**Background**

Injection moulding shops still have operators who reach into the open mould and pull out the sprue. That is slow and unsafe, and it makes the cycle uneven. Moulders and press dealers want a simple swing-arm sprue picker robot for presses of 50 to 160 t. It lifts the sprue out and drops it beside the press. It sells at the cheap end of take-out robots, so cost weighs on every choice. We expect to sell 400 a year.

**Goals**

- Arm stroke 650 mm, gripping at least 450 mm below the platen's top. Raised, it swings over guards 100 mm high.
- Payload 0.5 kg; sprues 3 to 8 mm thick.
- Move at least 100 mm towards the sprue and back.
- Working position adjustable by 180 mm along the press, for different moulds.
- Swing to either side, adjustable from 70° to 80°, and turn the sprue a quarter turn.
- In and out of the mould within 3.5 s, round the clock: some two million cycles a year.

**Constraints**

- Stands on the fixed platen. Six M10 threads in two rows 140 mm apart, at 16, 76 and 110 mm behind the mould face.
- At most 1,700 mm above the platen, under the crane, and 40 kg, for two people to lift.
- For a mould change it moves aside without unbolting and overhangs the mould face by 60 mm at most.
- Air at 5 bar, never above 6. Mains 230 V, 25 W at most. Electrics to IP40, in a warm hall with oil mist.
- When a stop button or the press's gate opens, all axes stop and the sprue stays held. If air or power fails, a raised arm stays up.
- The maker has lathes, machining centres, presses and sheet-metal equipment. It buys castings of all kinds, mouldings, extrusions, forgings, gears, electronics and catalogue parts.

## Design

**What 25 W leaves us**

Arm, wrist, gripper and sprue come to about 5.3 kg, or 52 N. Lifting that at 1.2 m/s takes 62 W, so small electric drives are out. Every move runs between two ends, so air cylinders with stops and end switches do the work. The mains feeds little more than a controller and eight 1.5 W valve coils.

**One long arm or two short ones**

A telescopic arm would stand lower, but it needs a second guide and a belt. A single arm of 650 mm stroke tops out at about 1,480 mm with its cable chain, under the 1,700 mm limit. We take the single arm. Its price is a top end that sweeps about 0.94 m out on the side away from the sprue. A fence must close off the space where both ends swing, its door wired like the press's gate.

The swing axis lies 540 mm above the platen. The jaw tips are 393 mm below it when raised and 1,043 mm when lowered. That puts them 147 mm above the platen's top and 503 mm below it.

**Lifting and stopping the arm**

The arm is a 24 × 48 mm aluminium extrusion with a size 15 rail, running in two blocks 100 mm apart on the carriage. The 20 mm cylinder stands beside it, rod down. Its rod side gives 264 mm² × 0.5 MPa = 132 N against 52 N.

On the way down, the absorber takes ½ × 5.3 × 1.2² = 3.8 J of motion. Weight and cylinder add 209 N × 50 mm, for 14 J in all. That calls for an M20 absorber with 50 mm stroke, met by a stop that slides on the rail to set the depth. An M14 absorber catches the arm at the top.

**Kicking with a metre of lever**

The carriage rides on two hardened 20 mm rods, 164 mm apart. If the jaws catch at full depth, the 132 N kick acts 1.03 m below the rods. The bushes sit 64 mm apart, so each carries 132 × 1.03 / (0.064 × 2) = 1,060 N. They are rated 1,370 N static. Bushes set end to end, 42 mm apart, would carry 1,620 N, so a 22 mm spacer separates them.

The kick cylinder stands in a bar clamped across the rods. Bar and rear stop slide 206 mm, which sets the working position.

**Swinging either way from the same upright**

A rotary actuator would need stops for each side and angle. Instead, a 40 mm cylinder pushes a bolt in a curved slot of a crank. The slot is an arc of 319 mm about the cylinder's lower pivot, which is also the closed cylinder's length. Moving the bolt therefore changes side and angle, and upright stays upright. The range is 62° to 90°.

At 90° with the arm run out, arm and sprue need about 24 N m. The cylinder pushes 628 N at 77 mm, or 48 N m. Pulling back, it gives at least 37 N m against roughly 13.

The frame weighs some 18 kg and overhangs the column, which puts up to 0.8 kN on the front 6205 bearing. A 6005 floats behind it. The C45 shaft clamps hub, inner rings and crank with one nut.

**Turning and gripping the sprue**

A 16 mm piston with rack teeth turns a 16-tooth pinion a quarter turn. About 90 N at 8 mm gives 0.7 N m. A 0.5 kg sprue lying 100 mm off the axis needs 0.5.

A bought parallel gripper costs more and still needs fingers. Ours has an 18 mm piston that spreads the tails of two pivoted jaws through links. The jaws open 20 mm at the tips. On an 8 mm sprue each pad presses with about 30 N. Its teeth are cut both ways, because the kick pulls across the grip.

**Getting out of the crane's way**

The column turns by hand on a 40 mm post and is clamped by a lever. An index screw 86 mm from the post locks it at work. Lifted, the screw meets a stop at 90°, where the lever alone holds the column.

**What happens when something fails**

Arm, kick and swing have valves with closed centres. The pressure switch, the stop button, the press's emergency stop and its gate feed these coils and the lock's in series, without the controller. When the chain opens, the air is trapped and the axes stop. The grip coil keeps its state. It opens the jaws; at rest its valve feeds the piston, through a non-return valve of its own. Piped the other way round, the gripper's spring would open the jaws and drop the sprue whenever power failed.

A spring drives a 10 mm pin under the raised arm's plate, which it overlaps by 8 mm. The switch opens at 4 bar; the arm would sink only near 2 bar.

**How the pieces are made at 400 a year**

- **Castings.** Base, column, crank, root bracket, end plate and carriage are sand cast in A356. Patterns pay at this volume where die-casting tools would not, and aluminium keeps the mass down. The shapes need draft, and 2 mm of stock on most machined faces.
- **Extrusions.** Arm and side beams are sawn from 6063.
- **Sheet.** Guard, box, chain bracket and conduit bracket are laser cut and bent. Gaps round the box's cover stay within 0.5 mm for IP40.
- **Small parts.** Most wrist and gripper parts are turned or milled.
- **Bought.** Cylinders, absorbers, rail, bushes, bearings, valves, chain, switches and power supply.

**Hoses, leads, assembly and service**

A conduit 830 mm long arches from the valves to the carriage; its longest path takes 750. A chain carries three tubes and one lead to the arm's top, and they run down inside the extrusion. The four switch leads that pass through the conduit unplug at the carriage.

Base and column come first, then the valves. Frame, carriage, arm and wrist are built aside, and their shaft slides through the column's head. Rear bearing, swing cylinder, crank and control box follow. In service, a button on the speed controllers of arm, kick and swing releases trapped air and frees a stopped axis. The jaws let go when the air is shut off and their tube is pulled from its valve.

**Check against the brief**

- Stroke and heights: met. 650 mm, 503 mm below the platen's top (450 asked), 147 mm above it (100 asked). A sprue may thus hang 47 mm below the jaws; the buyer must say if any hang lower.
- Payload: met for the lift, 132 N against 52. The jaws' hold on a smooth sprue is to be tested. The top stop jerks it with 0.5 kg × 50 m/s² = 25 N against two pads of 30 N; if it slips, the arm must arrive slower.
- Sprue thickness: met by the opening, 0 to 20 mm against 3 to 8.
- Kick 120 mm (100 asked), adjustment 206 mm (180), swing 62° to 90° either side (70° to 80°), quarter turn: met.
- Time: to be tested. The moves take 1.8 s at set speeds; with starts and valves we expect about 3 s.
- Two million cycles a year: to be tested. Seals, absorbers and rail need a life sum first, for 4 × 0.65 m × 2 million = 5,200 km a year, since the arm runs out and back both in the mould and beside the press.
- Height 1,480 mm against 1,700: met. Mass: estimated at 31 to 35 kg; to be weighed.
- Platen threads: met, six 11 mm holes on that pattern.
- Mould change: met. Turned aside with the arm upright, lock and chain bracket overhang by 49 mm of the 60 allowed.
- 230 V and 25 W: met. 24 V × 0.7 A = 17 W leaves 8 W for the supply's losses. Air: met. It is set at 5 bar, but the regulator can be turned up to 8.5, so a relief valve on the manifold opens at 5.4 bar and is fully open 10% higher, at 5.9. Its 8 mm seat then lets out more than the supply's 6 mm bore brings in: 50 mm² × 6.9 bar = 345 against 28 mm² × 9.5 bar = 266, in absolute pressures. IP40: to be tested. Warm hall and oil mist: not shown; the box's heat and a coating for the board have to be worked out.
- Stop and gate: met by the circuit; how far an axis runs on against the trapped air is to be tested. Raised arm on failure: met by the pin; 209 N at 13 mm bends it to 28 MPa, and C45 yields above 300. Lowered arm if a tube bursts: not met. It hangs on trapped air alone; a non-return valve at its cylinder's lower speed controller, held open only by the lock's air, must keep that air in. The conduit is full with eight tubes, so this valve's air must branch off the lock's tube on the carriage; where branch and tube find room has to be worked out. How fast the arm still sinks is to be tested.
- Cost: not costed; the pieces must be priced before release.

Weak spots that stay open:

- If air fails, the sprue hangs on what the non-return valve keeps in, and the gripper's spring opens the jaws once that has leaked away; how long it holds a sprue is to be tested. If power fails while the jaws are open, they shut, with about 30 N on each pad.
- The return kick pushes with 157 N, or 188 N at 6 bar. If the arm is caught hard at full depth, that puts 1,510 N on each bush, over its rating, and about 1 kN on the wrist's small lower bearing, over its static rating too. The jaws should slip off a sprue well before that. Even so, the bush spacers must grow to 36 mm, for 188 × 1.03 / (0.078 × 2) = 1,240 N, and the lower bearing to a 6900, rated 1.27 kN.
- With the arm swung out level and the reach fully out, the top stop gives 5.4 J / 12 mm = 0.45 kN. At 420 mm that is 2.2 kN on the index screw. A 10 mm pilot would see about 215 MPa, reversing, so the pilot is 12 mm thick, under an M14 thread, and sees 215 × (10/12)³ = 124 MPa. The lever's clamping should share it; to be tested.

Four changes are still to come, and the model has none of them: the lowered arm's non-return valve, the longer bush spacers, the larger wrist bearing, and the fence with its wired door. Without the fence the swing isn't guarded; its run, its height and its distance from both ends have to be worked out for each press.

design.py (build123d, millimetres) builds the pieces and their assembly, and ends with product, the parts list, where each made piece names the folder of its shop programs. Its other words: bodies: what moves as one, the first standing still; joins: how the copies of a body hold; joints: a tree, each at 0 in the pose drawn; stops: copies that meet at the end of a range; loops: pins that close a linkage; couples: gears, screws, belts and cables; followers: pushed along until they touch; springs: their two ends; cables: drawn only; order: each copy with the way it comes from, and how far; show: about six seconds of the product at work; stands: false if it is held, hung or bolted down; mounted: what a wall, door or bench holds; edge: stands at a table's edge; yearly: how many are made in a year; spec: the ratings, loads, sizes and flows of such a product; drives: what moves each axis; tools: tool points with their payload. Part 1 of 5:

FILE: design.py
"""Pneumatic swing-arm sprue picker with a single-stage arm of 650 mm stroke."""

import math
from collections import namedtuple
from functools import cache

from build123d import *


# ---------------------------------------------------------------- holes, bends and threads

X, Y, Z = Vector(1, 0, 0), Vector(0, 1, 0), Vector(0, 0, 1)
COARSE = {3: 0.5, 4: 0.7, 5: 0.8, 6: 1, 8: 1.25, 10: 1.5, 12: 1.75}
CLEARANCE = {3: 3.4, 4: 4.5, 5: 5.5, 6: 6.6, 8: 9, 10: 11}
G18, G18_PITCH = 9.73, 0.907  # ISO 228 G1/8
LEAD_IN = 0.5
DRILL_POINT = 140
SUNK_HEAD = 2.24  # ISO 10642 head, in diameters

Holes = namedtuple("Holes", "kind d depth way points blind head sink pitch")
Flange = namedtuple("Flange", "start end out up length radius")  # a right-angle bend from start to end on the sheet's inner face


def drilled(d, depth, way, points, blind=False, head=0, sink=0):
    """Plain holes; with a head they are counterbored sink deep, or else countersunk."""
    return Holes("drill", d, depth, way, points, blind, head, sink, 0)


def reamed(d, depth, way, points, blind=False):
    """H7 seats with a lead-in; blind ones have a flat floor."""
    return Holes("ream", d, depth, way, points, blind, d + 2 * LEAD_IN, 0, 0)


def tapped(d, depth, way, points, blind=True, pitch=None):
    """Threads; blind ones are drilled three pitches deeper."""
    return Holes("tap", d, depth, way, points, blind, 0, 0, pitch or COARSE[d])


def recessed(d, depth, way, points):
    """Flat-bottomed recesses and spot faces."""
    return Holes("recess", d, depth, way, points, True, 0, 0, 0)


def on_circle(radius, angles):
    return [(radius * math.cos(math.radians(a)), radius * math.sin(math.radians(a))) for a in angles]


def both(value):
    return (-value, value)


# ---------------------------------------------------------------- axes

AXIS_HEIGHT = 540
SWUNG = 48
SWING_RANGE = 90
PIVOT_RANGE = 90
KICK_STROKE = 120
ARM_STROKE = 650
WRIST_RANGE = 90
LOCK_STROKE = 10
ARM_X = -286  # the arm's axis, from the column's

DRAFT = 1
STOCK = 2  # on cast faces that are machined
BAR_CORNER = 2  # of drawn aluminium bar

# ---------------------------------------------------------------- bought air cylinders: from the shoulder behind the nose, the rod along +z

AirCylinder = namedtuple("AirCylinder", "bore stroke barrel cap_d cap_l head_l length nose nose_l rod thread pitch thread_l tip ports")  # head_l: to the piston when it is out
NOSE, NOSE_PITCH, NOSE_L, NOSE_NUT, PISTON_L, PORT_DEPTH = 22, 1.5, 20, 8, 16, 5  # ISO 6432, bore 20
KICK_CYLINDER = AirCylinder(20, 150, 25, 27, 22, 22, 221, NOSE, NOSE_L, 8, 8, COARSE[8], 20, 44, (0, 0))
ARM_CYLINDER = AirCylinder(20, ARM_STROKE, 25, 27, 22, 22, 743, NOSE, NOSE_L, 8, 8, COARSE[8], 26, 82, (0, -90))  # ordered with a longer rod and thread
SWING_CYLINDER = AirCylinder(40, 150, 45, 48, 17, 30, 226, 30, 14, 16, 12, 1.25, 24, 46, (0, 0))  # catalogue sizes, the body 76 longer than the stroke
KICK_PORTS, KICK_SWITCHES, ARM_TIES_Z = 15, ((-588, -45, 0), (-657, 140, 180)), (265, 418, 555)

# ---------------------------------------------------------------- base and column: z from the platen

COLUMN_X, COLUMN_Y, COLUMN_CORNER, COLUMN_WALL = 62, 55, 10, 8  # half sizes
SPLIT = 122  # where the column stands on the base
SIDE_FLAT = 53.5
FOOT_FRONT, FOOT_REAR, FOOT_Y, FOOT_TOP, FOOT_SEAT = -117, 67, 82, 17, 14
FOOT_PLAN = [(FOOT_FRONT, -80, 10), (0, -FOOT_Y, 0), (29, -81.5, 10), (FOOT_REAR, -51, 10), (FOOT_REAR, 51, 10), (29, 81.5, 10), (0, FOOT_Y, 0), (FOOT_FRONT, 80, 10)]
FOOT_BOLTS = [(x, y) for x in (-101, -41, -7) for y in both(70)]  # M10 into the platen
POST_D, POST_RIB = 40, 30
BASE_RIB_Z, BASE_ROOF_Z = 52, 112
LEVER_Z, LEVER_STUD = 82, 50
STOP_RADIUS, STOP_LEDGE = 86, 116
INDEX_THREAD, INDEX_PILOT, INDEX_DEPTH, INDEX_LIFT, INDEX_EDGE, INDEX_SOCKET = 14, 12, 7, 8, 1, 5  # the screw that locks the pivot
INDEX_PITCH, INDEX_TAPPED = 1.5, 13  # the boss is tapped from above; the reamed bore under the thread guides the pilot and takes its bending
INDEX_STEPS = [(INDEX_PILOT - 0.05, 27), (INDEX_THREAD, 37)]
INDEX_HOLES = {"socket": drilled(INDEX_SOCKET, INDEX_SOCKET + 2, -Z, [(0, 0, INDEX_STEPS[-1][1])], blind=True)}
LUG_Z, LUG_REACH = 98, 98
SHELF_Y, SIDE_LUG_X, SIDE_LUG_Y = (-24, 13), 20, 93
LEDGE_X, STOP_WALL = 14 - STOP_RADIUS, INDEX_PILOT / 2 + 0.1
RATING_W, RATING_H, RATING_T, RATING_Z, RATING_SEAT = 74, 68, 0.5, 76, 53.7
BASE_HOLES = {
    "post": reamed(POST_D, SPLIT - BASE_RIB_Z + 1, -Z, [(0, 0, SPLIT)]),
    "index": reamed(INDEX_PILOT, INDEX_DEPTH, -Z, [(-STOP_RADIUS, 0, STOP_LEDGE)], blind=True)._replace(head=0),
    "seats": recessed(18, 5, -Z, [(x, y, FOOT_SEAT + 5) for x, y in FOOT_BOLTS]),
    "bolts": drilled(CLEARANCE[10], FOOT_SEAT, Z, [(x, y, 0) for x, y in FOOT_BOLTS]),
    "lever mouth": recessed(14, 14, -X, [(COLUMN_X, 0, LEVER_Z)]),
    "lever": tapped(12, COLUMN_X - 14 - POST_D / 2 + 2, -X, [(COLUMN_X - 14, 0, LEVER_Z)], blind=False),
}

POST_BELOW, POST_COLLAR, POST_ABOVE, POST_GROOVE_D, POST_GROOVE_W = 68, 4, 42, 34, 13
POST_STEPS = [(POST_D - 0.05, POST_BELOW), (46, POST_BELOW + POST_COLLAR), (POST_D + 0.07, POST_BELOW + POST_COLLAR + POST_ABOVE)]
POST_GROOVES = [(POST_GROOVE_D, LEVER_Z - SPLIT + POST_BELOW - POST_GROOVE_W / 2, POST_GROOVE_W)]

HEAD_FRONT, HEAD_REAR, HEAD_FRONT_D, HEAD_REAR_D = -66, 72, 82, 106
HEAD_BOSS_D, HEAD_BOSS_X = 76, (-42, 48)
COLUMN_FLOOR, COLUMN_RIB_Z = 134, 170
BEARING_BORE, BEARING_D, BEARING_W, FRONT_BEARING_X = 25, 52, 15, -62  # 6205, clamped on a shoulder by its cap
REAR_BEARING_D, REAR_BEARING_W, REAR_BEARING_X, REAR_BALL = 47, 12, 55, 6.35  # 6005, free to float in its bore
CAP_D, CAP_T, CAP_BORE, CAP_GAP, CAP_RECESS = 80, 5, 44, 0.2, 4.5  # the gap lies under the front cap's rim
CAP_SPIGOT = FRONT_BEARING_X - HEAD_FRONT + CAP_GAP
CAP_STEPS = [(CAP_D, CAP_T), (BEARING_D - 0.1, CAP_T + CAP_SPIGOT)]
CAP_SCREWS = on_circle(32.5, (45, 135, 225, 315))
STOP_BOSS_D, STOP_BOSS_TOP = 26, 148
STUD_Z, STUD_FACE, STUD_PAD, STUD_THREAD, STUD_THREAD_L = 136, 64, 32, 12, 24  # the swing cylinder's pivot
WINDOW_Z, WINDOW_D = 452, 44
GUARD_FACE, GUARD_T, GUARD_PAD_D = -64, 2, 18
GUARD_SCREWS = [(-31, 280), (31, 280), (-31, 365), (31, 365), (31, 470)]
BOX_FLAT_Z, FILTER_FLAT_Z = (196, 513), (255, 295)
BOX_SCREWS = [(-46, 503), (-35, 503), (35, 503), (-35, 214), (35, 214)]
FILTER_X, FILTER_Z = 20, 240
FILTER_SCREWS = [(FILTER_X + x, FILTER_Z + 35) for x in both(17)]
SHIPPING_WAY = Vector(0, 1, -1).normalized()
COLUMN_HOLES = {
    "front bearing": reamed(BEARING_D, FRONT_BEARING_X + BEARING_W - HEAD_FRONT, X, [(HEAD_FRONT, 0, AXIS_HEIGHT)], blind=True),
    "rear bearing": reamed(REAR_BEARING_D, HEAD_REAR - HEAD_FRONT, X, [(HEAD_FRONT, 0, AXIS_HEIGHT)])._replace(head=0),
    "rear spigot": recessed(BEARING_D, CAP_RECESS, -X, [(HEAD_REAR, 0, AXIS_HEIGHT)]),
    "rear mouth": reamed(REAR_BEARING_D, 1, -X, [(HEAD_REAR - CAP_RECESS, 0, AXIS_HEIGHT)]),
    "front cap": tapped(5, 10, X, [(HEAD_FRONT, y, AXIS_HEIGHT + z) for y, z in CAP_SCREWS]),
    "rear cap": tapped(5, 10, -X, [(HEAD_REAR, y, AXIS_HEIGHT + z) for y, z in CAP_SCREWS]),
    "guard": tapped(5, 11.5, X, [(GUARD_FACE, y, z) for y, z in GUARD_SCREWS], blind=False),
    "stud": tapped(STUD_THREAD, STUD_THREAD_L + 3, -X, [(STUD_FACE, 0, STUD_Z)]),
    "box": tapped(5, 8.5, Y, [(x, -SIDE_FLAT, z) for x, z in BOX_SCREWS], blind=False),
    "filter": tapped(5, 8.5, -Y, [(x, SIDE_FLAT, z) for x, z in FILTER_SCREWS], blind=False),
    "collar": recessed(47, POST_COLLAR, Z, [(0, 0, SPLIT)]),
    "post": reamed(POST_D, COLUMN_RIB_Z - SPLIT - POST_COLLAR + 1, Z, [(0, 0, SPLIT + POST_COLLAR)]),
    "index": reamed(INDEX_PILOT, STOP_BOSS_TOP - SPLIT + 1, Z, [(-STOP_RADIUS, 0, SPLIT)]),
    "index thread": tapped(INDEX_THREAD, INDEX_TAPPED, -Z, [(-STOP_RADIUS, 0, STOP_BOSS_TOP)], pitch=INDEX_PITCH),
    "shipping lock": tapped(8, 13, SHIPPING_WAY, [Vector(61, 0, AXIS_HEIGHT) - SHIPPING_WAY * (HEAD_REAR_D / 2)]),
}
CAP_HOLES = {"screws": drilled(CLEARANCE[5], CAP_T, Z, [(x, y, 0) for x, y in CAP_SCREWS], head=5 * SUNK_HEAD)}

# ---------------------------------------------------------------- swing shaft and crank, all inside the head

HUB_FRONT, HUB_REAR, HUB_D, HUB_BORE = -140, -73, 64, 30
SHAFT_HEAD_D, SHAFT_HEAD = 40, 10
SPACER_D, SPACER_BORE, SPACER_L, SLEEVE_BORE = 32, BEARING_BORE + 0.1, FRONT_BEARING_X - HUB_REAR, BEARING_BORE + 1
SPACER_STEPS = [(CAP_BORE - 1, SPACER_L - 3), (SPACER_D, SPACER_L)]  # the wide end spreads the nut's force on the casting, the narrow one meets the inner ring
SLEEVE_L = REAR_BEARING_X - FRONT_BEARING_X - BEARING_W
CRANK_X, CRANK_L, CRANK_BORE, CRANK_HUB_D = REAR_BEARING_X + REAR_BEARING_W + SPACER_L, 44, 22, 58
SHAFT_THREAD, SHAFT_PITCH, SHAFT_END = 20, 1.5, 138
SHAFT_SEAT = BEARING_BORE - 0.01  # ground g5: it slides through the inner rings, which the nut then clamps
SHAFT_STEPS = [(d, x - HUB_FRONT) for d, x in (
    (SHAFT_HEAD_D, HUB_FRONT + SHAFT_HEAD), (HUB_BORE - 0.02, HUB_REAR - 1), (SHAFT_SEAT, CRANK_X - 1),
    (CRANK_BORE - 0.02, CRANK_X + CRANK_L - 2), (SHAFT_THREAD, SHAFT_END))]
WAIST_D, WAIST_RAMP, WAIST_Z = 24.4, 2, (FRONT_BEARING_X + BEARING_W + 1 - HUB_FRONT, REAR_BEARING_X - 1 - HUB_FRONT)  # relief between the seats
SHAFT_GROOVES = [(17.7, SHAFT_STEPS[-2][1], 3)]  # thread relief
Key = namedtuple("Key", "w h length shaft_depth hub_depth x")  # DIN 6885 A
HUB_KEY, CRANK_KEY = Key(8, 7, 40, 4, 3.3, -102), Key(6, 6, 36, 3.5, 2.8, 99)

SWING_X, SWING_EYE, SWING_EYE_W = 90, 15, 19.6  # the plane of the swing cylinder, and its rear eye
ROD_END_BALL, ROD_END_REACH, ROD_END_ENGAGED = 16, 50, 18
CRANK_DROP = AXIS_HEIGHT - STUD_Z
SLOT_RADIUS = SWING_EYE + SWING_CYLINDER.length + SWING_CYLINDER.tip - ROD_END_ENGAGED + ROD_END_REACH  # the closed cylinder: the slot is an arc about its pivot
SLOT_ANGLE, SLOT_W = 20, 12.2  # the fan's far end passes 2.7 over the cylinder's head
PIN_ANGLE, PIN_ANGLE_90, PIN_ANGLE_END = 16, 10, SLOT_ANGLE - 0.8  # the bolt as it is set, for a swing of 90, and at the slot's end
CRANK_WEB, CRANK_RIM, CRANK_BAND, CRANK_RIM_W, CRANK_SPOKE, CRANK_BLEND = 12, 16, 38, 27, 16, 10
CRANK_SPOKE_ARC = [(21, 2), (56, -52), (106, -95)]
CRANK_HOLES = {"shaft": reamed(CRANK_BORE, CRANK_L, X, [(0, 0, 0)])}

JOURNAL_D, COLLAR_D, PIVOT_WASHER_T = 11.97, 26, 1.6  # the two pivots of the swing cylinder, each from its tapped end
JOURNAL_HOLES = {"screw": tapped(6, 12, Z, [(0, 0, 0)])}
STUD_END, STUD_JOURNAL_L, STUD_FLATS = SWING_X + 10, 20, 22  # tightened to 40 N m, its collar presses on the casting with 47 MPa
STUD_STEPS = [(JOURNAL_D, STUD_JOURNAL_L), (COLLAR_D, STUD_END - STUD_FACE), (STUD_THREAD, STUD_END - STUD_FACE + STUD_THREAD_L)]
BOLT_START, BOLT_THREAD, BOLT_NECK_D, BOLT_FLATS = SWING_X - ROD_END_BALL / 2 + 0.2, 12, 16, 12  # its flats lie in the slot, so the nut alone is turned to set the swing
BOLT_STEPS = [(d, x - BOLT_START) for d, x in (
    (JOURNAL_D, SWING_X + ROD_END_BALL / 2), (COLLAR_D, CRANK_X + CRANK_L - CRANK_RIM), (BOLT_NECK_D, CRANK_X + CRANK_L - 3), (BOLT_THREAD, CRANK_X + CRANK_L + 20))]
STUD_FLATS_Z, BOLT_FLATS_Z = (STUD_JOURNAL_L, STUD_JOURNAL_L + 11), (BOLT_STEPS[1][1], BOLT_STEPS[2][1])
STUD_RELIEF, BOLT_RELIEF = ((9.4, steps[-2][1], 3) for steps in (STUD_STEPS, BOLT_STEPS))

# ---------------------------------------------------------------- kick frame: y across it, z up when the arm is upright

ROD_D, ROD_Y, ROD_FRONT, ROD_REAR = 20, 82, -639, -100
ROD_STEPS = [(ROD_D - 0.02, ROD_REAR - ROD_FRONT)]
ROD_HOLES = {"front": tapped(10, 22, Z, [(0, 0, 0)]), "rear": tapped(10, 22, -Z, [(0, 0, ROD_REAR - ROD_FRONT)])}
FRAME_Z, BEAM_Y, BEAM_FRONT, BEAM_REAR = 26, 129, -651, -74
BEAM_WEB, BEAM_FLANGE, BEAM_FLANGE_T, BEAM_BAND, BEAM_SEAT, BEAM_SINK = 6, 15, 3, 10, 5.5, 0.4
BEAM_SECTION = [(0, 23, 1), (-BEAM_FLANGE, 23, 0.5), (-BEAM_FLANGE, FRAME_Z, 0.5), (4.4, FRAME_Z, 3), (BEAM_WEB, BEAM_BAND + 3, 30)]  # one half
BEAM_SCREWS_X, BEAM_SCREW_Z = (-642, -116, -84), 17
TONGUE_Y, TONGUE_Z, ROOT_RUN_OUT, END_RUN_OUT = BEAM_Y - BEAM_FLANGE - 0.5, FRAME_Z - BEAM_FLANGE_T - 0.1, 8.5, 4.5
SCALE_START, SCALE_LENGTH, TICK_PITCH, TICK_W, TICK_DEPTH = -552, 400, 5, 1, 0.3
TICKS = [(SCALE_START - BEAM_FRONT + mm, 18 if mm % 50 == 0 else 11 if mm % 10 == 0 else 7) for mm in range(0, SCALE_LENGTH + 1, TICK_PITCH)]
BEAM_HOLES = {"screws": drilled(CLEARANCE[5], BEAM_SEAT, -Y, [(x - BEAM_FRONT, BEAM_SEAT, z) for x in BEAM_SCREWS_X for z in both(BEAM_SCREW_Z)], head=5 * SUNK_HEAD + 2 * BEAM_SINK)}

ROOT_FRONT, ROOT_REAR = -124 - HUB_REAR, -77 - HUB_REAR
ROOT_POCKET_Y, ROOT_POCKET_Z, ROOT_POCKET_DEPTH = (39, 65), 16, 34
ROOT_HOLES = {
    "head": recessed(SHAFT_HEAD_D + 0.5, SHAFT_HEAD, X, [(HUB_FRONT - HUB_REAR, 0, 0)]),
    "shaft": reamed(HUB_BORE, HUB_REAR - HUB_FRONT - SHAFT_HEAD, X, [(HUB_FRONT - HUB_REAR + SHAFT_HEAD, 0, 0)]),
    "rods": reamed(ROD_D, ROD_REAR - HUB_REAR - ROOT_FRONT, X, [(ROOT_FRONT, y, 0) for y in both(ROD_Y)], blind=True),
    "rod screws": drilled(CLEARANCE[10], 24, -X, [(ROOT_REAR, y, 0) for y in both(ROD_Y)], head=18, sink=11),
    "near beam": tapped(5, 12, Y, [(x - HUB_REAR, -BEAM_Y, z) for x in BEAM_SCREWS_X[1:] for z in both(BEAM_SCREW_Z)]),
    "far beam": tapped(5, 12, -Y, [(x - HUB_REAR, BEAM_Y, z) for x in BEAM_SCREWS_X[1:] for z in both(BEAM_SCREW_Z)]),
}

END_X, END_T, END_Y, END_PAD, END_PAD_Y, END_BOSS_D, END_BOSS = -655, 12, 135, 22, 106, 36, 27
ARCH_FOOT, ARCH_TOP, GAP_Y, GAP_SPRING, GAP_TOP = 46, 47, 37, 12, 28
END_HOLES = {
    "rods": reamed(ROD_D, END_X + END_BOSS - ROD_FRONT, -X, [(END_BOSS, y, 0) for y in both(ROD_Y)], blind=True),
    "rod screws": drilled(CLEARANCE[10], 17, X, [(0, y, 0) for y in both(ROD_Y)], head=18, sink=10.5),
    "near beam": tapped(5, 12, Y, [(BEAM_SCREWS_X[0] - END_X, -BEAM_Y, z) for z in both(BEAM_SCREW_Z)]),
    "far beam": tapped(5, 12, -Y, [(BEAM_SCREWS_X[0] - END_X, BEAM_Y, z) for z in both(BEAM_SCREW_Z)]),
}

BUFFER_THREAD, ARM_BUFFER_THREAD, BUFFER_PITCH = 14, 20, 1.5
NOSE_WALL = NOSE_L - NOSE_NUT  # between a cylinder's shoulder and its nut
BAR_X, BAR_T, BAR_Y, BAR_Z, SLIT, PINCH_Y = -494, 15, 108, 20, 2, 100
FRONT_BUFFER_Y = -27
BAR_HOLES = {
    "rods": reamed(ROD_D, BAR_T, X, [(0, y, 0) for y in both(ROD_Y)]),
    "cylinder": drilled(NOSE + 0.2, BAR_T, X, [(0, 0, 0)]),  # the cylinder is turned until its ports stand right, and then the nut is tightened
    "nut seat": recessed(33, BAR_T - NOSE_WALL, -X, [(BAR_T, 0, 0)]),
    "buffer": tapped(BUFFER_THREAD, BAR_T, X, [(0, FRONT_BUFFER_Y, 0)], blind=False, pitch=BUFFER_PITCH),
    "pinch": drilled(CLEARANCE[6], BAR_Z, -Z, [(BAR_T / 2, y, BAR_Z) for y in both(PINCH_Y)]),
    "pinch thread": tapped(6, BAR_Z, -Z, [(BAR_T / 2, y, 0) for y in both(PINCH_Y)], blind=False),
}

REAR_BUFFER = (-46, -14)
REAR_STOP_X, REAR_STOP_T, REAR_STOP_Z, REAR_STOP_LUG = -214, 18, 16, -26
REAR_STOP_OUTLINE = [(REAR_STOP_LUG, -REAR_STOP_Z, 3), (2, -REAR_STOP_Z, 10), (47, -28, 10), (47, -2, 10), (8, REAR_STOP_Z, 14), (REAR_STOP_LUG, REAR_STOP_Z, 3)]
REAR_STOP_HOLES = {
    "rod": reamed(ROD_D, REAR_STOP_T, X, [(0, 0, 0)]),
    "pinch": drilled(CLEARANCE[6], REAR_STOP_Z, -Z, [(REAR_STOP_T / 2, ROD_Y - PINCH_Y, REAR_STOP_Z)]),
    "pinch thread": tapped(6, REAR_STOP_Z, -Z, [(REAR_STOP_T / 2, ROD_Y - PINCH_Y, 0)], blind=False),
}

# ---------------------------------------------------------------- carriage and arm: x from the arm's axis

PROFILE_X, PROFILE_Y, PROFILE_WALL, PROFILE_RIB, PROFILE_BOTTOM, PROFILE_TOP = 12, 24, 3, (7, 6), -136, 784
PROFILE_PORTS = [(x, y) for x in both(6.5) for y in both(18.5)]
RAIL_H, RAIL_PITCH, RAIL_COUNT, RAIL_TOP_HOLE, RAIL_END = 15, 60, 15, 752, 24
RAIL_HOLES_Z = [RAIL_TOP_HOLE - RAIL_PITCH * k for k in range(RAIL_COUNT)]
RAIL_SECTION = [(0, 7.5), (6.75, 7.5), (8.7, 5.5), (10.2, 5.5), (12, 7.5), (14.25, 7.5), (15, 6.75)]  # height and half width
BLOCK_H, BLOCK_W, BLOCK_L, BLOCK_PITCH, BLOCKS_Z = 28, 34, 61.4, 26, (46, -54)
SENSOR_SOCKET, SENSOR_SOCKET_PITCH, ARM_SOCKET_Z = 10, 0.75, -126  # M8 sensor sockets to IEC 61076-2-104
END_SCREW = (11.5, 770 + 5.5 / 2)  # its head keeps the loosened stop on the rail
PROFILE_HOLES = {
    "rail": tapped(4, PROFILE_RIB[1], X, [(-PROFILE_X, 0, z) for z in RAIL_HOLES_Z], blind=False),
    "end screw": tapped(3, PROFILE_WALL + 1, X, [(-PROFILE_X, *END_SCREW)], blind=False),
    "tubes": drilled(16, PROFILE_WALL, -X, [(PROFILE_X, 0, -108)]),
    "socket": tapped(SENSOR_SOCKET, PROFILE_WALL, -X, [(PROFILE_X, 0, ARM_SOCKET_Z)], blind=False, pitch=SENSOR_SOCKET_PITCH),
    "bottom": tapped(5, 14, Z, [(x, y, PROFILE_BOTTOM) for x, y in PROFILE_PORTS], blind=False),
    "top": tapped(5, 14, -Z, [(x, y, PROFILE_TOP) for x, y in PROFILE_PORTS], blind=False),
}

CARRIAGE_BACK = -PROFILE_X - BLOCK_H  # the blocks' seat
CARRIAGE_FRONT, CARRIAGE_TOP, CARRIAGE_BOTTOM = CARRIAGE_BACK - 14, 80, -86
CHANNEL_Y, CHANNEL_INNER, CHANNEL_REAR = 25, 19, -16
BUSH_D, BUSH_L, HOUSING_D, HOUSING_FRONT = 32, 42, 53, -62
BUSH_SPACER_D, BUSH_SPACER_BORE, BUSH_SPACER_L = BUSH_D - 0.1, 25, 22  # the full kick at the full stroke puts 1060 N on each bush, 1270 N at 6 bar
HOUSING_REAR = HOUSING_FRONT + 2 * BUSH_L + BUSH_SPACER_L
KICK_BOSS_D, KICK_BOSS_X = 28, -60
CYLINDER_AT, ARM_BUFFER_AT = (-13, 42), (0, -44)
LIFT_BUFFER_AT = (19, 42)  # a third M14 absorber meets the arm plate at the top of the stroke
TOP_EAR_X, TOP_EAR_Y, TOP_EAR_Z = 22, (-62, -27), 64
LOW_EAR_X, LOW_EAR_Y, LOW_EAR_Z = 33, 65, CARRIAGE_BOTTOM + NOSE_WALL
LOW_EAR_WEB = [  # from the channel's wall it runs out into the ear with a radius, beside the cylinder's hole
    (CARRIAGE_FRONT + 1, CHANNEL_Y - 4, 0), (CHANNEL_REAR, CHANNEL_Y - 4, 0), (CHANNEL_REAR, CHANNEL_Y, 3), (0, CHANNEL_Y + 3, 0), (0, CHANNEL_Y + 8, 0), (CARRIAGE_FRONT + 1, CHANNEL_Y + 8, 0)]
CARRIAGE_OUTLINE = [
    (-CHANNEL_Y, CARRIAGE_BOTTOM - STOCK - 1, 4), (LOW_EAR_Y, CARRIAGE_BOTTOM - STOCK - 1, 4), (LOW_EAR_Y, -64, 4), (46, -44, 10), (56, -22, 6), (ROD_Y, -22, 0), (ROD_Y, 22, 0),
    (50, 22, 6), (46, 52, 8), (CHANNEL_Y, 60, 6), (CHANNEL_Y, CARRIAGE_TOP + STOCK + 1, 4), (TOP_EAR_Y[0] - STOCK - 1, CARRIAGE_TOP + STOCK + 1, 4),
    (TOP_EAR_Y[0] - STOCK - 1, 22, 4), (-ROD_Y, 22, 0), (-ROD_Y, -22, 0), (-56, -22, 8), (-CHANNEL_Y, -48, 10)]
KEEPER_RADIUS = 20.3
FRONT_KEEPERS = [(side * (ROD_Y + y), z) for side in both(1) for y, z in on_circle(KEEPER_RADIUS, (120, 300))]
REAR_KEEPERS = [(ROD_Y + y, z) for y, z in on_circle(KEEPER_RADIUS, (120, 300))]
BUFFER_BLOCK_SCREWS = [(y - ROD_Y, z) for y, z in on_circle(KEEPER_RADIUS, (45, 135, 225, 315))]
CONDUIT_SCREWS = [(36, 28), (36, 44)]
CHAIN_LEG_SCREWS = [(x, 72) for x in both(15)]
CARRIAGE_HOLES = {
    "bushes": reamed(BUSH_D, HOUSING_REAR - HOUSING_FRONT, -X, [(HOUSING_REAR, y, 0) for y in both(ROD_Y)]),
    "blocks": drilled(CLEARANCE[4], CARRIAGE_BACK - CARRIAGE_FRONT, X, [(CARRIAGE_FRONT, y, z + dz) for z in BLOCKS_Z for y in both(BLOCK_PITCH / 2) for dz in both(BLOCK_PITCH / 2)], head=8, sink=6),
    "kick rod": tapped(8, CARRIAGE_BACK - KICK_BOSS_X, X, [(KICK_BOSS_X, 0, 0)], blind=False),
    "front keepers": tapped(4, 10, X, [(HOUSING_FRONT, y, z) for y, z in FRONT_KEEPERS]),
    "rear keepers": tapped(4, 10, -X, [(HOUSING_REAR, y, z) for y, z in REAR_KEEPERS]),
    "buffer block": tapped(4, 10, -X, [(HOUSING_REAR, y, z) for y, z in BUFFER_BLOCK_SCREWS]),
    "conduit": tapped(5, 8, X, [(CARRIAGE_FRONT, y, z) for y, z in CONDUIT_SCREWS]),
    "chain": tapped(5, 9, Y, [(x, TOP_EAR_Y[0], z) for x, z in CHAIN_LEG_SCREWS]),
    "buffer": tapped(ARM_BUFFER_THREAD, CARRIAGE_TOP - TOP_EAR_Z + 1, -Z, [(*ARM_BUFFER_AT, CARRIAGE_TOP)], blind=False, pitch=BUFFER_PITCH),
    "cylinder seat": recessed(28, 4, -Z, [(*CYLINDER_AT, LOW_EAR_Z + 4)]),
    "cylinder": drilled(NOSE + 0.5, NOSE_WALL, Z, [(*CYLINDER_AT, CARRIAGE_BOTTOM)]),
    "lift buffer": tapped(BUFFER_THREAD, NOSE_WALL + STOCK + 1, Z, [(*LIFT_BUFFER_AT, CARRIAGE_BOTTOM)], blind=False, pitch=BUFFER_PITCH),
}

BUFFER_BLOCK_T, BUFFER_BLOCK_FRONT, BUFFER_BLOCK_EAR, BUFFER_BLOCK_SIDE = 6, 22, (0, -42), -62  # a plate on the housing's end, and a body beside the housing
BUFFER_BLOCK_REAR = HOUSING_REAR + BUFFER_BLOCK_T
LOCK_FACE, LOCK_BRACKET_T, LOCK_SCREWS = -58, 6, [(8, -52), (33, -52)]
BUFFER_BLOCK_OUTLINE = [(-ROD_Y - 25, -25, 20), (LOCK_FACE, -25, 8.5), (LOCK_FACE, -62, 3), (-42, -62, 3), (-31, -22, 10), (-31, -2, 10), (-ROD_Y + 12, 25, 20), (-ROD_Y - 25, 25, 20)]
BUFFER_BLOCK_HOLES = {
    "rod": drilled(22, BUFFER_BLOCK_T, -X, [(BUFFER_BLOCK_REAR, -ROD_Y, 0)]),
    "screws": drilled(CLEARANCE[4], BUFFER_BLOCK_T, -X, [(BUFFER_BLOCK_REAR, y, z) for y, z in BUFFER_BLOCK_SCREWS]),
    "buffer": tapped(BUFFER_THREAD, BUFFER_BLOCK_REAR - BUFFER_BLOCK_FRONT, -X, [(BUFFER_BLOCK_REAR, *REAR_BUFFER)], blind=False, pitch=BUFFER_PITCH),
    "bracket": tapped(5, 10, Y, [(x, LOCK_FACE, z) for x, z in LOCK_SCREWS]),
}

PLATE_T, PLATE_OUTLINE = 10, [(-24, -55, 4), (25, -55, 4), (25, 54, 4), (-24, 54, 8)]
PLATE_BOTTOM = PROFILE_BOTTOM - PLATE_T
LOCK_AT, LOCK_SIDE, LOCK_BOLTS, LOCK_GUIDE_L, LOCK_BODY_L = (-6, PLATE_BOTTOM - 6), 34, 24, 31, 44
LOCK_PIN_D, LOCK_PIN_L, LOCK_ROD_OUT, LOCK_TAIL = 10, 34, 14, 16
LOCK_PIN_STEPS, LOCK_KNOB_STEPS = [(6, 10), (LOCK_PIN_D - 0.05, 10 + LOCK_PIN_L)], [(6, 10), (14, 13), (26, 20)]
STUD_EDGE, STUD_GROOVES = 0.8, [(4.6, 8, 2)]  # thread relief
LOCK_GUIDE_SCREWS, SENSOR_SCREWS = [(LOCK_AT[0], LOCK_AT[1] + z) for z in both(11)], [(4, -101), (4, -112)]
LOCK_BRACKET_OUTLINE = [(-14, -42, 4), (-14, -124, 6), (-23, -132, 4), (-23, -169, 4), (13, -169, 4), (13, -98, 15), (42, -64, 6), (42, -42, 4)]
LOCK_BRACKET_HOLES = {
    "block": drilled(CLEARANCE[5], LOCK_BRACKET_T, Y, [(x, -LOCK_BRACKET_T, z) for x, z in LOCK_SCREWS]),
    "sensor": drilled(CLEARANCE[4], LOCK_BRACKET_T, Y, [(x, -LOCK_BRACKET_T, z) for x, z in SENSOR_SCREWS]),
    "guide": drilled(CLEARANCE[4], LOCK_BRACKET_T, -Y, [(x, 0, z) for x, z in LOCK_GUIDE_SCREWS], head=4 * SUNK_HEAD),
    "pin": drilled(10.5, LOCK_BRACKET_T, -Y, [(LOCK_AT[0], 0, LOCK_AT[1])]),
}
LOCK_GUIDE_HOLES = {
    "rod": recessed(11, LOCK_ROD_OUT + 1, -Z, [(0, 0, LOCK_GUIDE_L)]),
    "pin": reamed(LOCK_PIN_D, LOCK_GUIDE_L - LOCK_ROD_OUT - 1, Z, [(0, 0, 0)]),
    "cylinder": tapped(4, 12, -Z, [(x, y, LOCK_GUIDE_L) for x in both(LOCK_BOLTS / 2) for y in both(LOCK_BOLTS / 2)]),
    "bracket": tapped(4, 12, Z, [(0, z - LOCK_AT[1], 0) for _, z in LOCK_GUIDE_SCREWS]),
}

ARM_BUFFER_TOP, ARM_BUFFER_BODY, ARM_BUFFER_STROKE, ARM_BUFFER_CAP = 92, 85, 50, 16
BUFFER_BODY, BUFFER_STROKE, BUFFER_CAP, KNOB_L = 58, 12, 10, 12
ARM_STOP_Z, ARM_STOP_H, ARM_STOP_EAR, ARM_STOP_NECK = 560, 24, 12, -20
ARM_STOP_OUTLINE = [(-38, 17, 5), (-38, -28, 14), (-14, -56, 12), (12, -56, 11), (12, -32, 11), (-13, -29, 5), (-13, 17, 1)]
ARM_STOP_SLOT = [(-12, 7.9, 0), (-18.9, 7.9, 2), (-21, 5.7, 0), (-22, 5.7, 0), (-27.5, 11.7, 2), (-30.5, 8, 2)]  # one half, round the rail's head
ARM_STOP_HOLES = {"screws": tapped(5, 8, X, [(-38, 0, ARM_STOP_H / 2 + z) for z in both(6)], blind=False)}
SHOE_W, SHOE_T, SHOE_LIP, SHOE_INSIDE = 11, 3, 2, ARM_STOP_H / 2 + 0.1  # under the stop's screws it bridges the rail's counterbores; at 2 N m it holds 1.1 kN

# ---------------------------------------------------------------- wrist and gripper, their insides

WRIST_X, WRIST_Y, WRIST_BOTTOM, WRIST_NOTCH = (-19, 25), 34, -197, (5, 19, 14)
MODULE, PINION_TEETH, PINION_W, BACKLASH, RACK_TEETH = 1, 16, 12, 0.1, 9
PITCH_RADIUS = MODULE * PINION_TEETH / 2
RACK_D, RACK_PITCH_LINE, RACK_Z, RACK_FLAT = 16, 5, -173, 32
RACK_X, RACK_TRAVEL = PITCH_RADIUS + RACK_PITCH_LINE, math.radians(WRIST_RANGE) * PITCH_RADIUS
RACK_L = 2 * WRIST_Y - RACK_TRAVEL
RING_CORD, RING_GROOVE, RING_DEPTH, RING_SEAT = 1.5, 2, 1.25, 1.15
RACK_STEPS, RACK_GROOVES = [(RACK_D - 0.08, RACK_L)], [(RACK_D - 2 * RING_DEPTH, z - RING_GROOVE / 2, RING_GROOVE) for z in (5, RACK_L - 5)]
SMALL_BORE, SMALL_D, SMALL_W, LOW_BEARING_Z = 10, 19, 5, -193  # 6800
TOP_BEARING_D, TOP_BEARING_W = 22, 6  # 6900
WRIST_END_PLAY = 0.2  # under the top bearing, so that the arm plate cannot clamp the shaft through the balls
WRIST_SHAFT_END, WRIST_SHAFT_EDGE = -219, 0.3
DOG_D, DOG_L, DOG_Z, DOG_DEPTH = 3.5, 2.5, 7, 2  # the point of the gripper's ISO 4028 set screw stands in a hole of the shaft
WRIST_SHAFT_HOLES = {"dog": recessed(DOG_D + 0.1, DOG_DEPTH, Y, [(0, -SMALL_BORE / 2, DOG_Z)])}
WRIST_SHAFT_STEPS = [(d, z - WRIST_SHAFT_END) for d, z in (
    (SMALL_BORE - 0.02, LOW_BEARING_Z - 2), (SMALL_BORE, LOW_BEARING_Z + SMALL_W), (12.5, RACK_Z - PINION_W / 2), (2 * (PITCH_RADIUS + MODULE), RACK_Z + PINION_W / 2),
    (12.5, PLATE_BOTTOM - TOP_BEARING_W - WRIST_END_PLAY), (SMALL_BORE, PLATE_BOTTOM - 0.3))]
WRIST_SCREWS, WRIST_DOWELS = [(x, y) for x in (-14, -2) for y in both(28)], [(19, y) for y in both(24)]  # the screws go in from below, clear of the rack's bore
DOWEL_D, DOWEL_L, PIN_PRESS = 4, 16, 0.02
WRIST_CAP_W, WRIST_CAP_H, WRIST_CAP_T, WRIST_CAP_SCREW = 24, 40, 7, 15
WRIST_HOLES = {
    "top bearing": reamed(TOP_BEARING_D, TOP_BEARING_W, -Z, [(0, 0, PLATE_BOTTOM)], blind=True),
    "low bearing": reamed(SMALL_D, PLATE_BOTTOM - TOP_BEARING_W - LOW_BEARING_Z, -Z, [(0, 0, PLATE_BOTTOM - TOP_BEARING_W)], blind=True),
    "shaft": drilled(14, LOW_BEARING_Z - WRIST_BOTTOM, Z, [(0, 0, WRIST_BOTTOM)]),
    "plate": drilled(CLEARANCE[4], PLATE_BOTTOM - WRIST_BOTTOM, Z, [(x, y, WRIST_BOTTOM) for x, y in WRIST_SCREWS], head=7.5, sink=5),
    "dowels": drilled(DOWEL_D + 0.1, DOWEL_L - PLATE_T + 1, -Z, [(x, y, PLATE_BOTTOM) for x, y in WRIST_DOWELS], blind=True, head=DOWEL_D + 2 * LEAD_IN),
    "near ring": recessed(RACK_D + 2 * RING_CORD + 0.5, RING_SEAT, Y, [(RACK_X, -WRIST_Y, RACK_Z)]),
    "far ring": recessed(RACK_D + 2 * RING_CORD + 0.5, RING_SEAT, -Y, [(RACK_X, WRIST_Y, RACK_Z)]),
    "rack": reamed(RACK_D, 2 * WRIST_Y - RING_SEAT, Y, [(RACK_X, RING_SEAT - WRIST_Y, RACK_Z)]),
    "far mouth": reamed(RACK_D, 1, -Y, [(RACK_X, WRIST_Y - RING_SEAT, RACK_Z)]),
    "near cap": tapped(4, 10, Y, [(RACK_X, -WRIST_Y, RACK_Z + z) for z in both(WRIST_CAP_SCREW)]),
    "far cap": tapped(4, 10, -Y, [(RACK_X, WRIST_Y, RACK_Z + z) for z in both(WRIST_CAP_SCREW)]),
}
WRIST_CAP_HOLES = {
    "port": tapped(5, WRIST_CAP_T, -Z, [(0, 0, WRIST_CAP_T)], blind=False),
    "screws": drilled(CLEARANCE[4], WRIST_CAP_T, -Z, [(0, y, WRIST_CAP_T) for y in both(WRIST_CAP_SCREW)]),
}
PLATE_HOLES = {
    "profile": drilled(CLEARANCE[5], PLATE_T, Z, [(x, y, PLATE_BOTTOM) for x, y in PROFILE_PORTS], head=5 * SUNK_HEAD),
    "bearing relief": recessed(17, 1, Z, [(0, 0, PLATE_BOTTOM)]),
    "wrist": tapped(4, PLATE_T, Z, [(x, y, PLATE_BOTTOM) for x, y in WRIST_SCREWS], blind=False),
    "dowels": reamed(DOWEL_D - PIN_PRESS, PLATE_T, Z, [(x, y, PLATE_BOTTOM) for x, y in WRIST_DOWELS]),
    "cylinder rod": drilled(CLEARANCE[8], PLATE_T, -Z, [(*CYLINDER_AT, PROFILE_BOTTOM)]),
}

GRIP_X, GRIP_Y, CLAMP_TOP, GRIP_TOP, GRIP_NECK, GRIP_BOTTOM = 13, 19, -200, -226, -274, -298
GRIP_BORE, GRIP_FLOOR, GRIP_PORT_Z, STEM_D = 18, -272, -236, 8
GRIP_MOUTH, GRIP_MOUTH_Z = 19, -240  # the piston's ring passes the port without touching it
GRIP_SCREWS = [(x, y) for x in both(8.5) for y in both(14.5)]
CHEEK_X, CHEEK_T, CHEEK_SCREWS = 10.2, 2, [(y, -281) for y in both(8)]
SWITCH_SLOT_Y, SWITCH_SLOT_W, SWITCH_SLOT_Z, GRIP_SWITCH_L = -10, 4, (-272, -238), 18
JAW_PIVOT, JAW_TAIL, JAW_OPEN, LINK_L = (7, -345), (5, 26), 12, 13
JAW_W, JAW_TAIL_W, JAW_HUB, JAW_PAD, JAW_TIP, JAW_BACK, JAW_CORNER = 20, 6, 6, -14, -48, 1, 5
TOOTH_PITCH, TOOTH_DEPTH = 4, 1.8  # crossed 90 degree grooves leave points that bite the sprue whichever way it is pulled
JAW_GROOVES_X, JAW_GROOVES_Z = [TOOTH_PITCH * k for k in range(-2, 3)], [JAW_TIP + TOOTH_PITCH * k for k in range(1, 9)]
LINK_W, LINK_T, LINK_PIN, PIVOT_PIN, PIVOT_PIN_L = 8, 7, 3, 4, 24
TAIL_AT = Vector(*JAW_PIVOT) + Vector(*JAW_TAIL).rotate(Axis.Z, JAW_OPEN)
STEM_PIN_Z = TAIL_AT.Y + math.sqrt(LINK_L ** 2 - TAIL_AT.X ** 2)
GRIP_STROKE = STEM_PIN_Z - JAW_PIVOT[1] - JAW_TAIL[1] - math.sqrt(LINK_L ** 2 - (JAW_PIVOT[0] + JAW_TAIL[0]) ** 2)
LINK_SWING = math.degrees(math.asin((JAW_PIVOT[0] + JAW_TAIL[0]) / LINK_L) - math.asin(TAIL_AT.X / LINK_L))
STEM_END, STEM_FLAT_L, PISTON_Z = STEM_PIN_Z - LINK_W / 2, 10, (-252, -242)
PISTON_STEPS = [(d, z - STEM_END) for d, z in ((STEM_D - 0.05, PISTON_Z[0]), (GRIP_BORE - 0.08, PISTON_Z[1]), (10, GRIP_TOP))]
PISTON_GROOVES = [(GRIP_BORE - 2 * RING_DEPTH, sum(PISTON_Z) / 2 - STEM_END - RING_GROOVE / 2, RING_GROOVE)]
PISTON_HOLES = {
    "pin": reamed(LINK_PIN - PIN_PRESS, JAW_TAIL_W, -X, [(JAW_TAIL_W / 2, 0, LINK_W / 2)]),
    "magnet": drilled(6.1, 24, -Z, [(0, 0, GRIP_TOP - STEM_END)], blind=True),
}
SPRING_WIRE, SPRING_D, SPRING_COILS, SPRING_FREE, SPRING_FITTED = 1.4, 14, 5, 28, PISTON_Z[0] - GRIP_FLOOR  # 27 to 50 N, against 9 N of the ring's friction
CLAMP_HOLES = {
    "shaft": reamed(SMALL_BORE, CLAMP_TOP - WRIST_SHAFT_END, -Z, [(0, 0, CLAMP_TOP)], blind=True),
    "screws": drilled(CLEARANCE[3], CLAMP_TOP - GRIP_TOP, -Z, [(x, y, CLAMP_TOP) for x, y in GRIP_SCREWS], head=6.5, sink=4),
    "set screw": tapped(5, GRIP_Y - SMALL_BORE / 2 + 1, Y, [(0, -GRIP_Y, WRIST_SHAFT_END + DOG_Z)], blind=False),
}
GRIP_HOLES = {
    "ring": recessed(GRIP_MOUTH + 2 * RING_CORD + 0.5, RING_SEAT, -Z, [(0, 0, GRIP_TOP)]),
    "mouth": recessed(GRIP_MOUTH, GRIP_TOP - GRIP_MOUTH_Z, -Z, [(0, 0, GRIP_TOP)]),
    "bore": reamed(GRIP_BORE, GRIP_MOUTH_Z - GRIP_FLOOR, -Z, [(0, 0, GRIP_MOUTH_Z)], blind=True),
    "stem": reamed(STEM_D, GRIP_FLOOR - GRIP_BOTTOM, -Z, [(0, 0, GRIP_FLOOR)])._replace(head=0),
    "clamp": tapped(3, 9, -Z, [(x, y, GRIP_TOP) for x, y in GRIP_SCREWS]),
    "port": tapped(5, GRIP_Y - GRIP_BORE / 2 + 1, Y, [(0, -GRIP_Y, GRIP_PORT_Z)], blind=False),
    "vent": drilled(2.5, GRIP_Y - GRIP_BORE / 2 + 1, Y, [(0, -GRIP_Y, GRIP_FLOOR + 4)]),
    "front cheek": tapped(3, 7, X, [(-CHEEK_X, y, z) for y, z in CHEEK_SCREWS], blind=False),
    "cheek core": drilled(2.5, 2 * CHEEK_X, X, [(-CHEEK_X, y, z) for y, z in CHEEK_SCREWS]),
    "rear cheek": tapped(3, 7, -X, [(CHEEK_X, y, z) for y, z in CHEEK_SCREWS], blind=False),
}
CHEEK_OUTLINE = [(12, GRIP_NECK - 1, 3), (12, -286, 4), (GRIP_Y, -297, 6), (GRIP_Y, -342, 12), (11, -355, 6)]  # one half
CHEEK_HOLES = {
    "screws": drilled(CLEARANCE[3], CHEEK_T, Z, [(y, z, 0) for y, z in CHEEK_SCREWS]),
    "fingers": drilled(2.5, CHEEK_T, Z, [(y, z, 0) for y in both(15) for z in (-307, -322)]),
    "pivots": reamed(PIVOT_PIN - PIN_PRESS, CHEEK_T, Z, [(y, JAW_PIVOT[1], 0) for y in both(JAW_PIVOT[0])])._replace(head=0),
}
JAW_HOLES = {
    "pivot": reamed(PIVOT_PIN + 0.05, JAW_W, -X, [(JAW_W / 2, 0, 0)]),
    "tail": reamed(LINK_PIN - PIN_PRESS, JAW_TAIL_W, -X, [(JAW_TAIL_W / 2, *JAW_TAIL)])._replace(head=0),
}
LINK_HOLES = {"pins": reamed(LINK_PIN + 0.05, LINK_T, -Z, [(x, 0, LINK_T) for x in (0, LINK_L)])._replace(head=0)}

# ---------------------------------------------------------------- cable chain and its brackets

CHAIN_PITCH, CHAIN_W, CHAIN_H, CHAIN_CHEEK, CHAIN_PIN = 30.5, 36, 23, 2.5, 6
CHAIN_GUIDED, CHAIN_RISING, CHAIN_ARCH, CHAIN_FALLING = 3, 17, 6, 2  # links
CHAIN_FOOT, CHAIN_FOOT_T, CHAIN_BEND, CHAIN_BACK = 27, 4, 30, 2
BRACKET_T, BRACKET_WEB, BRACKET_X, BRACKET_TOP, SHELF_X, SHELF_Z, BRACKET_LEG_END = 3, -158, 16.5, 322, 22, 132, 64
CHAIN_Y, CHAIN_SCREWS, TIE_SLOTS = BRACKET_WEB + CHAIN_H / 2 + 0.5, [(x, 231) for x in both(8)], [(x, 197) for x in both(6)]  # the slots keep off the bends
SHELF_END = TOP_EAR_Y[0] - 2 * BRACKET_T

CHAIN_BRACKET_FLANGES = [
    *(Flange((side * BRACKET_X, BRACKET_WEB, SHELF_Z + 2 * BRACKET_T), (side * BRACKET_X, BRACKET_WEB, BRACKET_TOP), X * side, Y, 17, BRACKET_T) for side in both(1)),
    Flange(*((x, BRACKET_WEB, SHELF_Z + BRACKET_T) for x in both(BRACKET_X)), -Z, Y, SHELF_END - BRACKET_WEB - BRACKET_T, BRACKET_T),
    Flange(*((x, SHELF_END, SHELF_Z - BRACKET_T) for x in both(SHELF_X)), Y, -Z, SHELF_Z - 2 * BRACKET_T - BRACKET_LEG_END, BRACKET_T),
]
CHAIN_BRACKET_HOLES = {
    "chain": drilled(CLEARANCE[4], BRACKET_T, Y, [(x, BRACKET_WEB - BRACKET_T, z) for x, z in CHAIN_SCREWS]),
    "leg": drilled(CLEARANCE[5], BRACKET_T, Y, [(x, TOP_EAR_Y[0] - BRACKET_T, z) for x, z in CHAIN_LEG_SCREWS]),
}
CONDUIT_D, CONDUIT_T, CONDUIT_AT = 28, 2, (-32, 80, 80)
CONDUIT_FLANGES = [Flange((CARRIAGE_FRONT, 60, CONDUIT_AT[2] - 2), (CARRIAGE_FRONT, 102, CONDUIT_AT[2] - 2), Z, X, 82, 2)]
CARRIAGE_SOCKETS = [(x, y) for x in (0, 19) for y in (71, 91)]  # the leads of the moving switches are unplugged here
CONDUIT_OUTLINE = [(29, 21, 3), (44, 21, 3), (44, 50, 5), (102, 58, 3), (102, CONDUIT_AT[2] - 2, 0), (60, CONDUIT_AT[2] - 2, 0), (60, 74, 0), (29, 54, 4)]
CONDUIT_HOLES = {
    "screws": drilled(CLEARANCE[5], CONDUIT_T, X, [(CARRIAGE_FRONT - CONDUIT_T, y, z) for y, z in CONDUIT_SCREWS]),
    "conduit": drilled(CONDUIT_D + 0.5, CONDUIT_T, Z, [CONDUIT_AT]),
    "sockets": drilled(SENSOR_SOCKET + 0.2, CONDUIT_T, -Z, [(x, y, CONDUIT_AT[2] + CONDUIT_T) for x, y in CARRIAGE_SOCKETS]),
}

# ---------------------------------------------------------------- valve guard and control box

GUARD_Y, GUARD_Z, GUARD_NOTCH, GUARD_CONDUIT = (-53, 191), (260, 557), 43, (-36, 150)
GUARD_OUTLINE = [(GUARD_Y[0], GUARD_Z[0], 0), (165, GUARD_Z[0], 10), (GUARD_Y[1], 300, 0), (GUARD_Y[1], GUARD_Z[1] - 4, 0), (100, GUARD_Z[1] - 4, 0), (GUARD_Y[0], GUARD_Z[1] - 4, 0)]
GUARD_FLANGES = [
    Flange((GUARD_FACE, GUARD_Y[0], GUARD_Z[0]), (GUARD_FACE, GUARD_Y[0], GUARD_Z[1] - 4), -Y, X, 7.5, 2),
    Flange((GUARD_FACE, GUARD_Y[1], 304), (GUARD_FACE, GUARD_Y[1], GUARD_Z[1] - 8), Y, X, 24, 2),
    Flange((GUARD_FACE, 115, GUARD_Z[1] - 4), (GUARD_FACE, 185, GUARD_Z[1] - 4), Z, X, 50, 2),
]
MANIFOLD_Y, MANIFOLD_Z, MANIFOLD_W, MANIFOLD_L, MANIFOLD_T = 122, 385, 58, 125, 22
MANIFOLD_SCREWS = [(MANIFOLD_Y + y, MANIFOLD_Z + z) for y in both(MANIFOLD_L / 2 - 5) for z in both(23)]
VALVE_PITCH, VALVE_W, VALVE_H, VALVE_L, AXIS_VALVE_L, VALVE_PORT = 21, 18, 27, 60, 80, 9.5
SPRUNG_VALVES, AXIS_VALVES = ("grip", "lock"), ("arm", "kick", "swing")  # 5/2 with one coil; 5/3 with two coils and a closed centre
VALVES_Y = [MANIFOLD_Y + VALVE_PITCH * k for k in range(-2, 3)]
GUARD_HOLES = {
    "column": drilled(CLEARANCE[5], GUARD_T, -X, [(GUARD_FACE, y, z) for y, z in GUARD_SCREWS]),
    "manifold": drilled(CLEARANCE[4], GUARD_T, X, [(GUARD_FACE - GUARD_T, y, z) for y, z in MANIFOLD_SCREWS]),
    "conduit": drilled(CONDUIT_D + 0.5, GUARD_T, -Z, [(*GUARD_CONDUIT, GUARD_Z[1])]),
}

BOX_X, BOX_FACE, BOX_Z, BOX_T, BOX_CORNER = 54, -112, (200, 494), 1.5, 6
TRAY_T, TRAY_TOP = 2, 511
TRAY_Y, BOX_INNER = -SIDE_FLAT - TRAY_T, BOX_FACE + BOX_T
BOX_FLAT, BOX_GAP = BOX_X - BOX_T - BOX_CORNER, 0.5  # no gap round the cover is wider than this
TRAY_X, TRAY_SIDE_X, TRAY_SIDE_Z = BOX_X - BOX_T - BOX_GAP, BOX_X - BOX_T - 2 * TRAY_T, (240, 460)
ROCKER_AT, LAMP_AT, BUTTON_AT, SOUNDER_AT, BOX_POST_AT = (-22, 467), (25, 465), (30, 403), (-13, 402), (43, 443)
SOUNDER_CORNERS = [(x, z) for x in both(25) for z in both(25)]
SOUNDER_SCREWS = [(SOUNDER_AT[0] + x, SOUNDER_AT[1] + z) for x, z in SOUNDER_CORNERS]
GRILLE = [(SOUNDER_AT[1] + 7.5 * k, length) for k, length in zip(range(-3, 4), (20, 36, 43, 46, 43, 36, 20))]
COVER_SCREWS, CLINCH_HOLE = [(-68, z) for z in (260, 440)], 5.4
SOCKETS_Y, PENDANT_X, PRESS_X, INLET_X, INLET_CUT = -82, 4, 31, -27, (27.5, 32)  # GX16 and GX20 sockets and IEC 60320 C14 inlet
PENDANT_THREAD, PRESS_THREAD = 16, 19
EARTH_AT, COVER_EARTH = (25, 368), (-95, 350)
SUPPLY_AT, BOARD_Z, BOARD_W, BOARD_H, BOARD_T, BOARD_GAP = (-22, 392), 285, 92, 120, 1.6, 8
BOARD_SCREWS = [(x, y) for x in both(BOARD_W / 2 - 5) for y in both(BOARD_H / 2 - 5)]
PLUG_PITCH = 2.5  # JST XH
COILS = ("GRIP", "LOCK", "LOWER", "LIFT", "KICK", "RETURN", "SWING_OUT", "SWING_IN")
SENSORS = ("KICK_BACK", "KICK_FRONT", "SPRUE", "SWUNG_IN", "SWUNG_OUT", "ARM_UP")
BOARD_PLUGS = {  # each lead has a plug of its own, small enough for the grommet and the conduit
    "supply": (-26, 50), "air": (26, 53), "panel": (31, 45), "guard": (41, -37.5), "pendant": (0, -52), "press": (23, -52),
    **{name: (8.5 * (k // 2) - 11, 53 - 8 * (k % 2)) for k, name in enumerate(COILS)}, **{name: (41, 33 - 11 * k) for k, name in enumerate(SENSORS)}}
TRAY_FLANGES = [
    Flange(*((x, TRAY_Y, BOX_Z[0] + 2 * TRAY_T) for x in both(TRAY_X)), -Z, -Y, TRAY_Y - TRAY_T - BOX_INNER - BOX_GAP, TRAY_T),
    Flange(*((TRAY_SIDE_X, TRAY_Y, z) for z in TRAY_SIDE_Z), X, -Y, 20, TRAY_T),
]
TRAY_HOLES = {
    "column": drilled(CLEARANCE[5], TRAY_T, Y, [(x, TRAY_Y, z) for x, z in BOX_SCREWS]),
    "grommet": drilled(25, TRAY_T, Y, [(0, TRAY_Y, WINDOW_Z)]),
    "supply": drilled(CLEARANCE[3], TRAY_T, -Y, [(SUPPLY_AT[0], -SIDE_FLAT, SUPPLY_AT[1] + z) for z in both(27.5)], head=3 * SUNK_HEAD),
    "board": drilled(4.2, TRAY_T, Y, [(x, TRAY_Y, BOARD_Z + z) for x, z in BOARD_SCREWS]),
    "post": drilled(CLEARANCE[3], TRAY_T, -Y, [(BOX_POST_AT[0], -SIDE_FLAT, BOX_POST_AT[1])], head=3 * SUNK_HEAD),
    "earth": drilled(4, TRAY_T, Y, [(EARTH_AT[0], TRAY_Y, EARTH_AT[1])]),
    "cover": drilled(CLINCH_HOLE, TRAY_T, X, [(BOX_X - BOX_T - TRAY_T, y, z) for y, z in COVER_SCREWS]),
    "pendant": drilled(PENDANT_THREAD + 0.2, TRAY_T, Z, [(PENDANT_X, SOCKETS_Y, BOX_Z[0])]),
    "press": drilled(PRESS_THREAD + 0.2, TRAY_T, Z, [(PRESS_X, SOCKETS_Y, BOX_Z[0])]),
}
COVER_FLANGES = [Flange(*((side * BOX_FLAT, BOX_INNER, z) for z in BOX_Z), X * side, Y, -SIDE_FLAT - BOX_GAP - BOX_INNER - BOX_CORNER, BOX_CORNER) for side in both(1)]
COVER_HOLES = {
    "lamp": drilled(8.2, BOX_T, Y, [(LAMP_AT[0], BOX_FACE, LAMP_AT[1])]),
    "button": drilled(16.2, BOX_T, Y, [(BUTTON_AT[0], BOX_FACE, BUTTON_AT[1])]),
    "screws": drilled(CLEARANCE[3], BOX_T, Y, [(x, BOX_FACE, z) for x, z in (*SOUNDER_SCREWS, BOX_POST_AT)]),
    "side": drilled(CLEARANCE[4], BOX_T, -X, [(BOX_X, y, z) for y, z in COVER_SCREWS]),
    "earth": drilled(4, BOX_T, -X, [(BOX_X, *COVER_EARTH)]),
}

# ---------------------------------------------------------------- standard parts

SOCKET_KEY = {3: 2.5, 4: 3, 5: 4, 6: 5, 8: 6, 10: 8, 12: 10}
CAP_HEAD = {3: 5.5, 4: 7, 5: 8.5, 6: 10, 10: 16, 12: 18}  # ISO 4762
BUTTON_HEAD = 1.9, 0.55  # ISO 7380, in diameters
Fitting = namedtuple("Fitting", "thread pitch thread_l flats height body tube reach")  # reach: to the mouth of an elbow
CONTROLLER = Fitting(G18, G18_PITCH, PORT_DEPTH, 13, 13, 11, 6, 22)
SMALL_ELBOW = Fitting(5, COARSE[5], 4, 8, 9, 9, 4, 16)
SMALL_FITTING = Fitting(5, COARSE[5], 4, 9, 15, 9, 4, 0)
VALVE_FITTING = Fitting(G18, G18_PITCH, 6, 13, 19, 12, 6, 0)
PILOT_FITTING = Fitting(G18, G18_PITCH, 6, 13, 19, 10, 4, 0)
SUPPLY_FITTING = Fitting(13.16, 1.337, 8, 17, 22, 14, 8, 0)  # ISO 228 G1/4
BRANCH_TUBES = ((-4.5, 6), (6, 4))
GLAND_L, GLAND_BORE = 18, 23
RAIL_SCREWS = drilled(CLEARANCE[4], RAIL_H, X, [(-PROFILE_X - RAIL_H, 0, z) for z in RAIL_HOLES_Z], head=7.5, sink=5.3)
